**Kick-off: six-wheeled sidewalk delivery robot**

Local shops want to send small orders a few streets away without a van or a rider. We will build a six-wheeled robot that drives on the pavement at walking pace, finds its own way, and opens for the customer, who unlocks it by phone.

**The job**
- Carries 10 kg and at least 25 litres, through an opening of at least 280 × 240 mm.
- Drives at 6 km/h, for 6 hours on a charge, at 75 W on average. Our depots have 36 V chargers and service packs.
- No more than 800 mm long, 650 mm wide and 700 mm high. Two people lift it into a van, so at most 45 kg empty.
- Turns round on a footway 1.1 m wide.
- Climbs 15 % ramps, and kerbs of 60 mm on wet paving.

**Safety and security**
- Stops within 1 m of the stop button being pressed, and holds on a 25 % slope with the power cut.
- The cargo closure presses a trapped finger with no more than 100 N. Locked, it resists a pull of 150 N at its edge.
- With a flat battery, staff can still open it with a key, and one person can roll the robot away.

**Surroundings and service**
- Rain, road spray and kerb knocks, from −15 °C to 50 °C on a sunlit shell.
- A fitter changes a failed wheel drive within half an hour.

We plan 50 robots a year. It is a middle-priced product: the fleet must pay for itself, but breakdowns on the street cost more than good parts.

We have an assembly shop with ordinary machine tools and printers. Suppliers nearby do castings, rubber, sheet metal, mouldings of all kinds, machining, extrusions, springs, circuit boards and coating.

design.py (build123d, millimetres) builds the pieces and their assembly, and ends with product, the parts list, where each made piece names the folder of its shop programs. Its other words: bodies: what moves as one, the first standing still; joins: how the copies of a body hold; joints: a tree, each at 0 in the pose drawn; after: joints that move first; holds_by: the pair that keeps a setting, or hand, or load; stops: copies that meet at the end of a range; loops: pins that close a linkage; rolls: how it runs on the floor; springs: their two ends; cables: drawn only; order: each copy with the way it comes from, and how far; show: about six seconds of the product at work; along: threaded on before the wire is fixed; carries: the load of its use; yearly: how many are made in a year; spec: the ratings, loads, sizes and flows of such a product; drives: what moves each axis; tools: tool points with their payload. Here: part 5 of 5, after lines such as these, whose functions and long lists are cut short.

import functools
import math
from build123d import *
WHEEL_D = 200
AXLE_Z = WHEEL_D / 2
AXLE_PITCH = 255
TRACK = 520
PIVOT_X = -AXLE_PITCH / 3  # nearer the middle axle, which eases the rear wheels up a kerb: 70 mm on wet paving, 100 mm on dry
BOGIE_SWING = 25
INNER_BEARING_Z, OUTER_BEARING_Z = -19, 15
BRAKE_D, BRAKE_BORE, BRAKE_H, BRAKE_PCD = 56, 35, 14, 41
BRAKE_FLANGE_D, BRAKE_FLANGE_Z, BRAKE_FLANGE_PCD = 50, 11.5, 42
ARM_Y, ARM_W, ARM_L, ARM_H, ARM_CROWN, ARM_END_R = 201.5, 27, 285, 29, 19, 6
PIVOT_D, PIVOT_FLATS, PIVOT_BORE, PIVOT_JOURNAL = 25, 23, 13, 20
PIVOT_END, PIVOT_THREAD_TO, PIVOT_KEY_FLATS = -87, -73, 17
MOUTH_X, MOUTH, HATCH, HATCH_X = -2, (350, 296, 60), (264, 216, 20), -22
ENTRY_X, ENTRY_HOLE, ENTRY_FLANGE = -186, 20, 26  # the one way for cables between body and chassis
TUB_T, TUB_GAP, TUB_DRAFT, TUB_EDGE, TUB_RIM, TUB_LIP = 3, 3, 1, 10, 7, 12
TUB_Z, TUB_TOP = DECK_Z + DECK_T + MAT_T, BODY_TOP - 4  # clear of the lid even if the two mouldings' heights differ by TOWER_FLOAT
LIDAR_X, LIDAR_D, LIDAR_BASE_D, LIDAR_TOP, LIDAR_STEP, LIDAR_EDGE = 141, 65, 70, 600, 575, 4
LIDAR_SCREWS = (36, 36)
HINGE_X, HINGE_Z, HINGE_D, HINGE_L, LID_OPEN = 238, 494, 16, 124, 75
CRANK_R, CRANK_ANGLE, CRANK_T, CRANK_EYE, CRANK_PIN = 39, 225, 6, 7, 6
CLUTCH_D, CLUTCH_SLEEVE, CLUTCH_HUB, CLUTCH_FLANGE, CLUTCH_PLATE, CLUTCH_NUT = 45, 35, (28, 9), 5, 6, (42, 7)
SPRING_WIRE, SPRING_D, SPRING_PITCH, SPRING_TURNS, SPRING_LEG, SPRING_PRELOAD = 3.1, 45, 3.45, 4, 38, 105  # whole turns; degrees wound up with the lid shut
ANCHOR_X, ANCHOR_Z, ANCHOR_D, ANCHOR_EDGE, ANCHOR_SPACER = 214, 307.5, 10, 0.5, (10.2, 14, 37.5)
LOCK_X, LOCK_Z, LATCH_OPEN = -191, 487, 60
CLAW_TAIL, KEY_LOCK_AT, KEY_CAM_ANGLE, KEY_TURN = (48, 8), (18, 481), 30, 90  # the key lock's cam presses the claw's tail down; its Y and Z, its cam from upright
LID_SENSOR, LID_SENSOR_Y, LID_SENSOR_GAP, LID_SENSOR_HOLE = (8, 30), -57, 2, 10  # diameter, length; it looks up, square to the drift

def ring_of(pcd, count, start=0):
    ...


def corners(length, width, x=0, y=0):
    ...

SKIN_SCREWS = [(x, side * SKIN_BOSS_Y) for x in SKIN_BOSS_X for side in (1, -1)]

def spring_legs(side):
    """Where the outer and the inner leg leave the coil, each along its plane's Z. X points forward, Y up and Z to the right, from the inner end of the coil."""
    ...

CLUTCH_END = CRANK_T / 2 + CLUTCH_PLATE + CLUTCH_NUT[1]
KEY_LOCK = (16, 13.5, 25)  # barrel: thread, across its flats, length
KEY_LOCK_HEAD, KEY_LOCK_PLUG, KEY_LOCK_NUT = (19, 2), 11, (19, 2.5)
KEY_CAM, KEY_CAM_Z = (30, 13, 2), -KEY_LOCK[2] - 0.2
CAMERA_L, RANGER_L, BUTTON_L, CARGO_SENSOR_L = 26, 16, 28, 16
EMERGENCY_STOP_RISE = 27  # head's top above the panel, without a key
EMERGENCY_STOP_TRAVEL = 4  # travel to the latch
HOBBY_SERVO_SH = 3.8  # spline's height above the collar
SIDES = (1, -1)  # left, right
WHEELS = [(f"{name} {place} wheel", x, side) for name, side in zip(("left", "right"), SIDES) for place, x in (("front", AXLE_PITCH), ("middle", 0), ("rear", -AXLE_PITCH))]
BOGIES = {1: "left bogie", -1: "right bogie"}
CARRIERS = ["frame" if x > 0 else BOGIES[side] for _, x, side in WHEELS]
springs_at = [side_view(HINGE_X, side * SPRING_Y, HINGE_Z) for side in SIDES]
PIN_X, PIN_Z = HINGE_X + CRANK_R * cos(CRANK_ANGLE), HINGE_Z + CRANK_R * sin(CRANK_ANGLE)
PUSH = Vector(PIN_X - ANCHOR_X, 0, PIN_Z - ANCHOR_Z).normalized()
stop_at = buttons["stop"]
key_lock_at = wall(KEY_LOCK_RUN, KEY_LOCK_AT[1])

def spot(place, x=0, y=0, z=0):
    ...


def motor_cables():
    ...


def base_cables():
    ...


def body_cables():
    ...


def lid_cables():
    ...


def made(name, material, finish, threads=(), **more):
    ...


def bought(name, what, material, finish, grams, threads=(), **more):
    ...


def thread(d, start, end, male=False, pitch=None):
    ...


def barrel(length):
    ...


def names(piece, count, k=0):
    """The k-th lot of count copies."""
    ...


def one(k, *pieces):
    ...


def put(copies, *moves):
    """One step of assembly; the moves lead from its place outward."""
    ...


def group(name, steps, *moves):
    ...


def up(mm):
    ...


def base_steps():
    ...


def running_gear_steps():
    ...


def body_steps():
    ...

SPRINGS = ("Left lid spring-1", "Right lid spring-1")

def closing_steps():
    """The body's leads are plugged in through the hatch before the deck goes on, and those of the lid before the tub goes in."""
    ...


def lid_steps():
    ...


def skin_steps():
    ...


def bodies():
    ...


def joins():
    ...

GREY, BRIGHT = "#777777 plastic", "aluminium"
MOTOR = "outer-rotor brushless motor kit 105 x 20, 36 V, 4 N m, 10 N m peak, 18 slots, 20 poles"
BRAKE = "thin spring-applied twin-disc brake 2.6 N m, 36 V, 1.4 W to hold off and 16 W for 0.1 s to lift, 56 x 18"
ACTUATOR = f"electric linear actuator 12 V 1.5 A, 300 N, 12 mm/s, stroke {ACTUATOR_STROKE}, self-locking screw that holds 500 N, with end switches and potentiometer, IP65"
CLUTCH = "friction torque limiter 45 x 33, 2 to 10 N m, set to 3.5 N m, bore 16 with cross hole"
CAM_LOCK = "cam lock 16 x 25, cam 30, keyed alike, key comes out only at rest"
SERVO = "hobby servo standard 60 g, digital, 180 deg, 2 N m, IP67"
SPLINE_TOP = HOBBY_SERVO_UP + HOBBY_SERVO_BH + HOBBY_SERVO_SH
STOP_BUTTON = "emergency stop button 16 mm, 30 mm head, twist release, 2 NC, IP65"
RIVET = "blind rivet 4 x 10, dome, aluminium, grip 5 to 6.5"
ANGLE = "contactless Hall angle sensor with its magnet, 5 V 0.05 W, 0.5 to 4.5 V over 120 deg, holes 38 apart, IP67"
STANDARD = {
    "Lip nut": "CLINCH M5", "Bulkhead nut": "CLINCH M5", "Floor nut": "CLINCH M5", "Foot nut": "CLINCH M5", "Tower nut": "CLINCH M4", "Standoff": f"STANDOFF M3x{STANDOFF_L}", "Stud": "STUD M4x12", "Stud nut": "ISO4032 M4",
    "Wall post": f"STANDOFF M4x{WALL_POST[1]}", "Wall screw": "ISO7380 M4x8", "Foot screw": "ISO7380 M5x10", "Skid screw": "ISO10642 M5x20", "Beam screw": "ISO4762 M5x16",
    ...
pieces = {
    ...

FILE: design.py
    **made("Frame", "aluminium 5052-H32", BRIGHT), **made("Bulkhead", "aluminium 5052-H32", BRIGHT), **made("Battery strap", "aluminium 5052-H32", BRIGHT), **made("Deck", "aluminium 5052-H32", BRIGHT),
    **made("Hinge tower", "aluminium 5052-H32", BRIGHT), **made("Lid spine", "aluminium 5052-H32", BRIGHT), **made("Arm cover", "aluminium 5052-H32", "black paint"),
    **made("Short arm cover", "aluminium 5052-H32", "black paint"), **made("Pivot beam", "aluminium 5052-H32", BRIGHT), **made("Tower foot", "aluminium 5052-H32", BRIGHT),
    **made("Equipment plate", "aluminium 5052-H32", BRIGHT), **made("Switch plate", "aluminium 5052-H32", "yellow paint"), **made("Skid", "acetal (POM)", "black plastic"),
    **made("Cross tube", "aluminium 6061-T6", BRIGHT), **made("Lever spacer", "aluminium 6061-T6", BRIGHT), **made("Lid stop", "aluminium 6061-T6", BRIGHT), **made("Heat block", "aluminium 6061-T6", BRIGHT),
    **made("Tail bulkhead", "aluminium 5052-H32", BRIGHT), **made("Lock plate", "stainless steel 304", "stainless steel"), **made("Sensor target", "galvanised steel DX51D", "zinc steel"),
    **made("Left lid spring", "stainless spring steel 301", "stainless steel"), **made("Right lid spring", "stainless spring steel 301", "stainless steel"), **made("Spring arbor", "PA12", "black plastic"),
    **made("Switch gasket", "foam", "black rubber"),
    **made("Deck mat", "foam", "black rubber"), **made("Front slot seal", "foam", "black rubber"), **made("Rear slot seal", "foam", "black rubber"),
    **made("Stop pad", "rubber NR", "black rubber"), **made("Tyre", "rubber NR", "black rubber"),
    **made("Hub shell", "aluminium 6061-T6", BRIGHT), **made("Hub cover", "aluminium 6061-T6", BRIGHT), **made("Stator carrier", "aluminium 6061-T6", BRIGHT), **made("Axle", "alloy steel 42CrMo4", "zinc steel"),
    **made("Bogie arm", "aluminium 6061-T6", "black paint"), **made("Axle clamp", "aluminium 6061-T6", "black paint"), **made("Pivot clamp", "aluminium 6061-T6", "black paint"),
    **made("Pivot shaft", "alloy steel 42CrMo4", "zinc steel", [thread(PIVOT_JOURNAL, (0, 0, PIVOT_END), (0, 0, PIVOT_THREAD_TO), True, 1)]),
    **made("Pivot housing", "aluminium 6061-T6", BRIGHT), **made("Pivot spacer", "aluminium 6061-T6", BRIGHT), **made("Stop lever", "stainless steel 304", "stainless steel"),
    **made("Front mount", "aluminium 6061-T6", BRIGHT), **made("Axle collar", "aluminium 6061-T6", "#777777 paint"),
    **made("Hinge shaft", "stainless steel 303", "stainless steel"), **made("Hinge arm", "aluminium 6061-T6", "black paint"), **made("Lid crank", "stainless steel 304", "stainless steel"),
    **made("Anchor bar", "alloy steel 42CrMo4", "blackened steel"), **made("Crank pin", "alloy steel 42CrMo4", "blackened steel"), **made("Anchor spacer", "aluminium 6061-T6", BRIGHT),
    **made("Claw", "stainless steel 304", "stainless steel"), **made("Striker", "stainless steel 304", "stainless steel"),
    **{name: entry for board in ("Driver", "Power", "Body", "Hall", "Lamp", "Ring") for name, entry in made(f"{board} board", "FR4", "green plastic").items()},
    **{name: {"bought": size} for name, size in STANDARD.items()},
    **bought("Stator", MOTOR, "electrical steel and copper", "copper", 470), **bought("Magnet ring", MOTOR, "steel and neodymium", "bright steel", 335),
    **bought("Brake body", BRAKE, "steel", "blackened steel", 150, [thread(3, (x, y, 0), (x, y, 7)) for x, y in ring_of(BRAKE_PCD, 3, 90)]),
    **bought("Brake rotor", BRAKE, "steel", "zinc steel", 50, [thread(3, (x, y, OUTER_BEARING_Z), (x, y, BRAKE_FLANGE_Z)) for x, y in ring_of(BRAKE_FLANGE_PCD, 3)]),
    **bought("Encoder ring", "multipole magnetic encoder ring 66 x 80 x 3, 116 poles", "bonded ferrite", "dark grey plastic", 17),
    **bought("Hub seal", "rotary shaft seal 15 x 21 x 3, nbr", "rubber NBR", "black rubber", 1), **bought("Pivot seal", "rotary shaft seal 25 x 42 x 7, type A, nbr", "rubber NBR", "black rubber", 9),
    **bought("Key", "parallel key DIN6885 A 4 x 4 x 10, steel C45", "steel C45", "bright steel", 1.2),
    **bought("Pivot circlip", "bore circlip DIN 472 42 x 1.75, groove 44.5 x 1.85", "spring steel", "blackened spring steel", 5.4, flexible=True),
    **bought("Rivet", RIVET, "aluminium AlMg3.5", "aluminium", 0.33, set=True), **bought("Rivet mandrel", RIVET, "mild steel", "zinc steel", 0.37, set=True),
    **bought("Grommet", "rubber grommet for a 25 mm hole, 25 x 19, 2 mm panel", "rubber", "black rubber", 3, flexible=True),
    **bought("Rib guard", "rubber edge trim for 3 mm sheet", "rubber", "black rubber", 3), **bought("Hub O-ring", "O-ring 100 x 2, NBR 70, stretched to 102", "rubber NBR", "black rubber", 1.2),
    **bought("Cable entry", f"split EPDM cable entry for a {ENTRY_HOLE} mm hole, six cables, IP65", "rubber EPDM", "black rubber", 3, flexible=True),
    **bought("Wall bush", "EPDM shoulder bush 7.1 x 9.5 x 1.5, flange 13 x 2.75", "rubber EPDM", "black rubber", 0.4),
    **bought("Body limiter", "compression limiter 5.3 x 8 x 18", "aluminium", "aluminium", 1.4), **bought("Top limiter", "compression limiter 4.3 x 8 x 3.5", "aluminium", "aluminium", 0.3),
    **bought("Limiter seal", "EPDM sealing sleeve 8 x 15 x 11.5, 50 Shore A", "rubber EPDM", "black rubber", 1.8), **bought("Wall washer", "large or penny washer ISO7093 M4, 12 x 1, zinc steel", "steel", "zinc steel", 0.8),
    **bought("Tub seal", "spliced ring of EPDM sponge strip 28 x 4.7, 1.1 m, stretched on", "foam", "black rubber", 25),
    **bought("Deck gasket", "self-adhesive hollow EPDM sponge profile 10 x 8, 50 N/m, 1 m", "foam", "black rubber", 20),
    **bought("Angle sensor", ANGLE, "PBT", "black plastic", 16), **bought("Angle magnet", ANGLE, "neodymium", "nickel", 0.6),
    **bought("Motor plug", "moulded inline motor connector, plug and socket, 3 x 10 A and 9 signal contacts, IP66", "TPU and brass", "black plastic", 8),
    **bought("Contactor", "sealed DC contactor 60 V 50 A, coil 12 V 2 W", "ceramic and PBT", "black plastic", 110),
    **bought("Heat pad", "soft self-adhesive silicone heat pad 30 x 30 x 2.5, 3 W/m K, insulating, squeezed to 2", "silicone", "white rubber", 6),
    **bought("Clutch hub", CLUTCH, "steel", "blackened steel", 145, [thread(CLUTCH_SLEEVE, (0, 0, CLUTCH_END), (0, 0, CRANK_T / 2), True, 1)]),
    **bought("Clutch nut", CLUTCH, "steel", "blackened steel", 50, [thread(CLUTCH_SLEEVE, (0, 0, CLUTCH_END), (0, 0, CRANK_T / 2), pitch=1)]),
    **bought("Key lock barrel", CAM_LOCK, "zinc", "chrome", 14, barrel(KEY_LOCK[2])), **bought("Key lock plug", CAM_LOCK, "zinc", "chrome", 13, [thread(4, (0, 0, KEY_CAM_Z), (0, 0, KEY_CAM_Z + 7))]),
    **bought("Key lock cam", CAM_LOCK, "steel", "zinc steel", 8, [thread(4, (0, 0, KEY_CAM_Z), (0, 0, KEY_CAM_Z + 6), True)]),
    **bought("Key lock nut", CAM_LOCK, "steel", "zinc steel", 2, [thread(16, (0, 0, 0), (0, 0, KEY_LOCK_NUT[1]), pitch=1)]),
    **bought("Pivot bung", "split EPDM sealing insert for a 13 mm bore and two cables of 5.5", "rubber", "black rubber", 1), **bought("Potting", "neutral-cure silicone potting", "silicone", "black rubber", 0.6),
    **bought("Lead sleeve", "glass-fibre and silicone sleeving 4 x 0.2", "silicone", "white rubber", 0.05),
    **bought("Lid gasket", "self-adhesive hollow EPDM sponge profile 8 x 8, 50 N/m, 1.4 m", "foam", "black rubber", 25),
    **bought("Body seal", "self-adhesive EPDM sponge strip 6 x 3, 1.3 m", "foam", "black rubber", 4), **bought("Body spacer", "aluminium spacer 8.4 x 16 x 2", "aluminium", "aluminium", 0.8),
    **bought("Seam seal", "self-adhesive EPDM sponge strip 4 x 3, 2 m", "foam", "black rubber", 4),
    **bought("Body washer", "large or penny washer ISO7093 M5, 15 x 1, zinc steel", "steel", "zinc steel", 1.2), **bought("Sleeve washer", "thick washer DIN 7349 M5, 5.3 x 15 x 2, zinc steel", "steel", "zinc steel", 2.4),
    **bought("Hinge bush", "flanged plain bush 16 x 18 x 12, flange 24, plastic", "filled pa6 with solid lubricant", "dark grey plastic", 1),
    **{name: entry for pin in ("Hinge pin", "Clutch pin") for name, entry in bought(pin, "slotted spring pin ISO 8752 4 x 28, heavy duty", "spring steel", "oiled spring steel", 1.7).items()},
    **bought("Lid stop pin", "slotted spring pin ISO 8752 5 x 28, heavy duty", "spring steel", "oiled spring steel", 2.7),
    **bought("Panel nut", "panel nut M16 x 1", "brass", "nickel", 4, [thread(16, (0, 0, 0), (0, 0, 4), pitch=1)]),
    **bought("Battery", "lithium-ion battery pack 36 V 14 Ah, 10S7P 18650, with 40 A protection board, thermistor, XT60 lead and fused charging lead", "cells in an ABS case", "#1f5fbf plastic", 3700),
    **bought("Computer", "fanless embedded computer 12 V 15 W with heat sink, CAN and USB", "aluminium", "dark grey paint", 300),
    **bought("Modem", "USB LTE modem with GNSS receiver and inertial unit, 5 V 2 W", "aluminium", "black paint", 90),
    **bought("Aerial", "LTE and GNSS aerial, adhesive", "ABS", "black plastic", 20),
    **bought("Lidar", "360 degree lidar, USB 5 V 2 W, IP65", "polycarbonate", "#241e1e plastic", 190, [thread(3, (x, y, 0), (x, y, 7)) for x, y in corners(*LIDAR_SCREWS)]),
    **bought("Camera", "panel camera M16, USB 5 V 0.8 W, IP67", "aluminium", "black paint", 16, barrel(CAMERA_L)),
    **bought("Ranger", "ultrasonic ranger 12 V 0.2 W, RS-485, in a barbed rubber sleeve for a 20 mm hole", "ABS and rubber", "dark grey plastic", 10),
    **bought("Cargo sensor", "infrared distance sensor M16, 5 V 0.1 W", "ABS", "black plastic", 6, barrel(CARGO_SENSOR_L)),
    **bought("Lid sensor", "inductive proximity sensor M8 x 30, range 4 mm, 12 V 0.1 W", "stainless steel", "stainless steel", 9, [thread(8, (0, 0, 0), (0, 0, LID_SENSOR[1]), True, 1)]),
    **bought("Speaker", "panel speaker 38 mm, 8 ohm 1 W, IP65, M16 stem", "ABS", "black plastic", 22, barrel(14)),
    **bought("Stop button body", STOP_BUTTON, "pa6", "yellow plastic", 5, [thread(16, (0, 0, -9.5), (0, 0, -0.5), True, 1)]), **bought("Stop button head", STOP_BUTTON, "pa6", "red plastic", 6),
    **bought("Stop button nut", STOP_BUTTON, "pa6", "grey plastic", 1.5, [thread(16, (0, 0, -5.9), (0, 0, -2), pitch=1)]), **bought("Stop button contacts", STOP_BUTTON, "pa6", "grey plastic", 5),
    **bought("Main switch", "key switch 16 mm, 2 poles, 3 positions (push, off, on), 48 V 3 A, IP67", "stainless steel", "stainless steel", 18, barrel(12)),
    **bought("Charge socket", "charging socket GX16-4 with cap, 42 V 5 A", "zinc", "nickel", 14, barrel(12)),
    **bought("Actuator case", ACTUATOR, "aluminium", "aluminium", 240), **bought("Actuator rod", ACTUATOR, "aluminium", "chrome", 45),
    **bought("Servo case", SERVO, "pa6, glass-filled", "black plastic", 58.8), **bought("Servo output", SERVO, "brass", "brass", 1.2, [thread(3, (0, 0, SPLINE_TOP), (0, 0, SPLINE_TOP - HOBBY_SERVO_SH - 1))]),
    **bought("Servo horn", "disc horn 20 mm for a servo spline of 25 teeth", "aluminium", "aluminium", 2)}

PAYLOAD_KG, ACROSS = 10, [0, 1, 0]

product = {
    "name": "Six-wheeled sidewalk delivery robot",
    "yearly": 50,
    "pieces": pieces,
    "bodies": bodies(),
    "joins": joins(),
    "joints": [
        *[{"name": BOGIES[side], "type": "hinge", "on": "frame", "moves": BOGIES[side], "at": [PIVOT_X, side * ARM_Y, AXLE_Z], "axis": ACROSS, "range": [-BOGIE_SWING, BOGIE_SWING], "holds_by": "load"} for side in SIDES],
        *[{"name": name, "type": "hinge", "on": carrier, "moves": name, "at": [x, side * TRACK / 2, AXLE_Z], "axis": ACROSS} for (name, x, side), carrier in zip(WHEELS, CARRIERS)],
        {"name": "latch", "type": "hinge", "on": "frame", "moves": "claw", "at": [LOCK_X, 0, LOCK_Z], "axis": [0, -1, 0], "range": [0, LATCH_OPEN]},
        {"name": "lid", "type": "hinge", "on": "frame", "moves": "lid", "at": [HINGE_X, 0, HINGE_Z], "axis": ACROSS, "range": [0, LID_OPEN], "after": {"latch": LATCH_OPEN},
         "holds_by": ["Actuator rod-1", "Actuator case-1"]},
        # With a flat pack, the key's cam turns the claw 40 degrees; it lets go of the striker at 26, and at 31 in a hard frost.
        {"name": "key", "type": "hinge", "on": "frame", "moves": "key", "at": list(spot(key_lock_at)), "axis": list(-Plane(key_lock_at).z_dir), "range": [0, KEY_TURN], "after": {"latch": LATCH_OPEN},
         "holds_by": ["Key lock plug-1", "Key lock barrel-1"]},
        {"name": "actuator swing", "type": "hinge", "on": "frame", "moves": "actuator", "at": [ANCHOR_X, 0, ANCHOR_Z], "axis": ACROSS},
        {"name": "actuator stroke", "type": "slide", "on": "actuator", "moves": "rod", "at": [PIN_X, 0, PIN_Z], "axis": list(PUSH)},
        {"name": "stop button", "type": "slide", "on": "frame", "moves": "stop button", "at": list(spot(stop_at, z=EMERGENCY_STOP_RISE)), "axis": list(-Plane(stop_at).z_dir), "range": [0, EMERGENCY_STOP_TRAVEL],
         "holds_by": ["Stop button head-1", "Stop button body-1"]}],
    "loops": [{"between": ["rod", "lid"], "at": [PIN_X, 0, PIN_Z], "axis": ACROSS}],
    "stops": [{"joint": BOGIES[side], "at": angle, "between": [f"Stop lever-{n + 1}", pad]} for n, side in enumerate(SIDES) for angle, pad in zip((BOGIE_SWING, -BOGIE_SWING), names("Stop pad", 2, n))]
             + [{"joint": "lid", "at": LID_OPEN, "between": [stop, "Hinge tower-1"]} for stop in names("Lid stop", 2)],
    "springs": [{"copy": copy, **{end: [body, list(spot(at * leg.location, z=SPRING_LEG))] for end, body, leg in zip(("from", "to"), ("frame", "lid"), spring_legs(side))}} for copy, at, side in zip(SPRINGS, springs_at, SIDES)],
    "drives": [
        # The six brakes together give 156 N at the ground, which stops the loaded robot from 6 km/h in 0.4 m and holds it on 35%.
        *[{"joint": name, "by": one(k, "Stator", "Magnet ring"), "rated": 4, "peak": 10, "speed": 955, "brake": True} for k, (name, _, _) in enumerate(WHEELS)],
        # At its limit of 1.2 A the actuator gives 6.2 N m on the crank's shortest lever, so it can always slip the clutch to find its place again; the clutch passes 3.5.
        # With the springs that leaves 4.7 N m to spare for opening, and 2.5 for closing: 80 N on a finger at the lid's front corner, 32 mm from the hinge.
        # Without power the lid is lifted against the clutch, with 5 N at the finger slot.
        {"joint": "lid", "by": ["Actuator case-1", "Actuator rod-1"], "rated": 3.5, "peak": 3.5, "speed": 19},
        {"joint": "latch", "by": ["Servo case-1", "Servo output-1"], "rated": 0.6, "peak": 2, "speed": 375}],
    "tools": [{"on": "Cargo tub-1", "at": [MOUTH_X, 0, TUB_Z + TUB_T], "payload_kg": PAYLOAD_KG}],
    "carries": [{"on": ["Cargo tub-1"], "newtons": PAYLOAD_KG * 10}],
    "rolls": {"along": [1, 0, 0], "wheels": [[name, f"Tyre-{k + 1}"] for k, (name, _, _) in enumerate(WHEELS)]},

    # Rails, all from the 36 V 14 Ah pack (40 A protection) through the power board's 30 A fuse:
    #   36 V drive rail, 25 A peak: contactor -> six driver boards, one 7 A fuse and one 6-way cable each (drive rail, brake rail, ground, CAN, free-wheel line); each makes its own 12, 5 and 3.3 V.
    #   36 V brake rail, 3 A to lift and 0.3 A to hold: relay K1, first pole -> the six brake coils and the drivers' gate enables. It precharges the drive rail through 22 ohm and a diode.
    #   12 V 5 A, from the power board's converter, which the main switch enables: body board, and from it the computer; lamps, rangers and lid sensor lie behind a 1.1 A resettable fuse.
    #   12 V lid rail, 2.5 A: relay K1, second pole -> actuator bridge, and the latch servo's own 5 V converter.
    #   5 V 1 A, from the body board's other converter: speaker, cargo sensor and the hinge's angle sensor.
    #   One contact of the stop button lies in the contactor's coil, the other in K1's: it cuts wheels, lid and latch, and the brakes close whatever the turning motors feed back.
    #   Two poles of the charge socket lead to the pack's own charging lead.
    #   To roll a stopped or dead robot away, the main switch is turned past off to push. Its second pole then feeds the brake rail and the free-wheel line, past stop button, K1 and main fuse:
    #   from the pack, or from a 36 V service pack on the socket's other two poles, each through a 4 A fuse and a diode. The drivers lift the brakes, and drop them above 3 km/h; the contactor stays open.
    # Each wheel: phases (8 A peak), brake coil, Hall sensors and encoder -> a short 5.5 mm lead with an inline plug in arm or mount, so that the wheel is changed as a unit -> its driver board.
    # Body board: actuator bridge with current and stroke sensing, angle sensor on the hinge shaft, latch servo with lid sensor, two ranger buses, nose and tail lamps, speaker, lid harness (ring board, cargo sensor).
    # Computer: six cameras, lidar and modem, a USB cable each; the aerial's coaxial cable leads to the modem.
    # Plugs that differ in use differ in their poles or their series. The chassis's motor cables get their driver plugs after threading, and the front ones 80 mm of slack to draw the inline plug out.
    # That slack, the boards' plug housings and the ties that hold the looms to the walls are not drawn
    "cables": motor_cables() + base_cables() + body_cables() + lid_cables(),
    "order": [
        *base_steps(), *running_gear_steps(), *group("body", body_steps(), up(60)), *closing_steps(), put(names("Striker nut", 2), up(40)),
        *group("inner lid", lid_steps(), up(40)), put(names("Lid screw", 4) + names("Striker nut", 2, 1), up(80)), *group("lid top", skin_steps(), up(80)),
        put(names("Skin screw", len(SKIN_SCREWS)), up(-20))],
    "show": [
        {"move": {"roll": 600}, "seconds": 1.6},
        {"move": {"latch": LATCH_OPEN}, "seconds": 0.3}, {"move": {"lid": LID_OPEN}, "seconds": 1.6}, {"light": True, "seconds": 0.5}, {"move": {"lid": 0}, "seconds": 1.3}, {"move": {"latch": 0}, "seconds": 0.3}],
    "spec": {"grams": 35000,
             "volts": 36, "watts": 75, "run_hours": 6, "size": [2 * AXLE_PITCH + WHEEL_D, None, LIDAR_TOP]}}
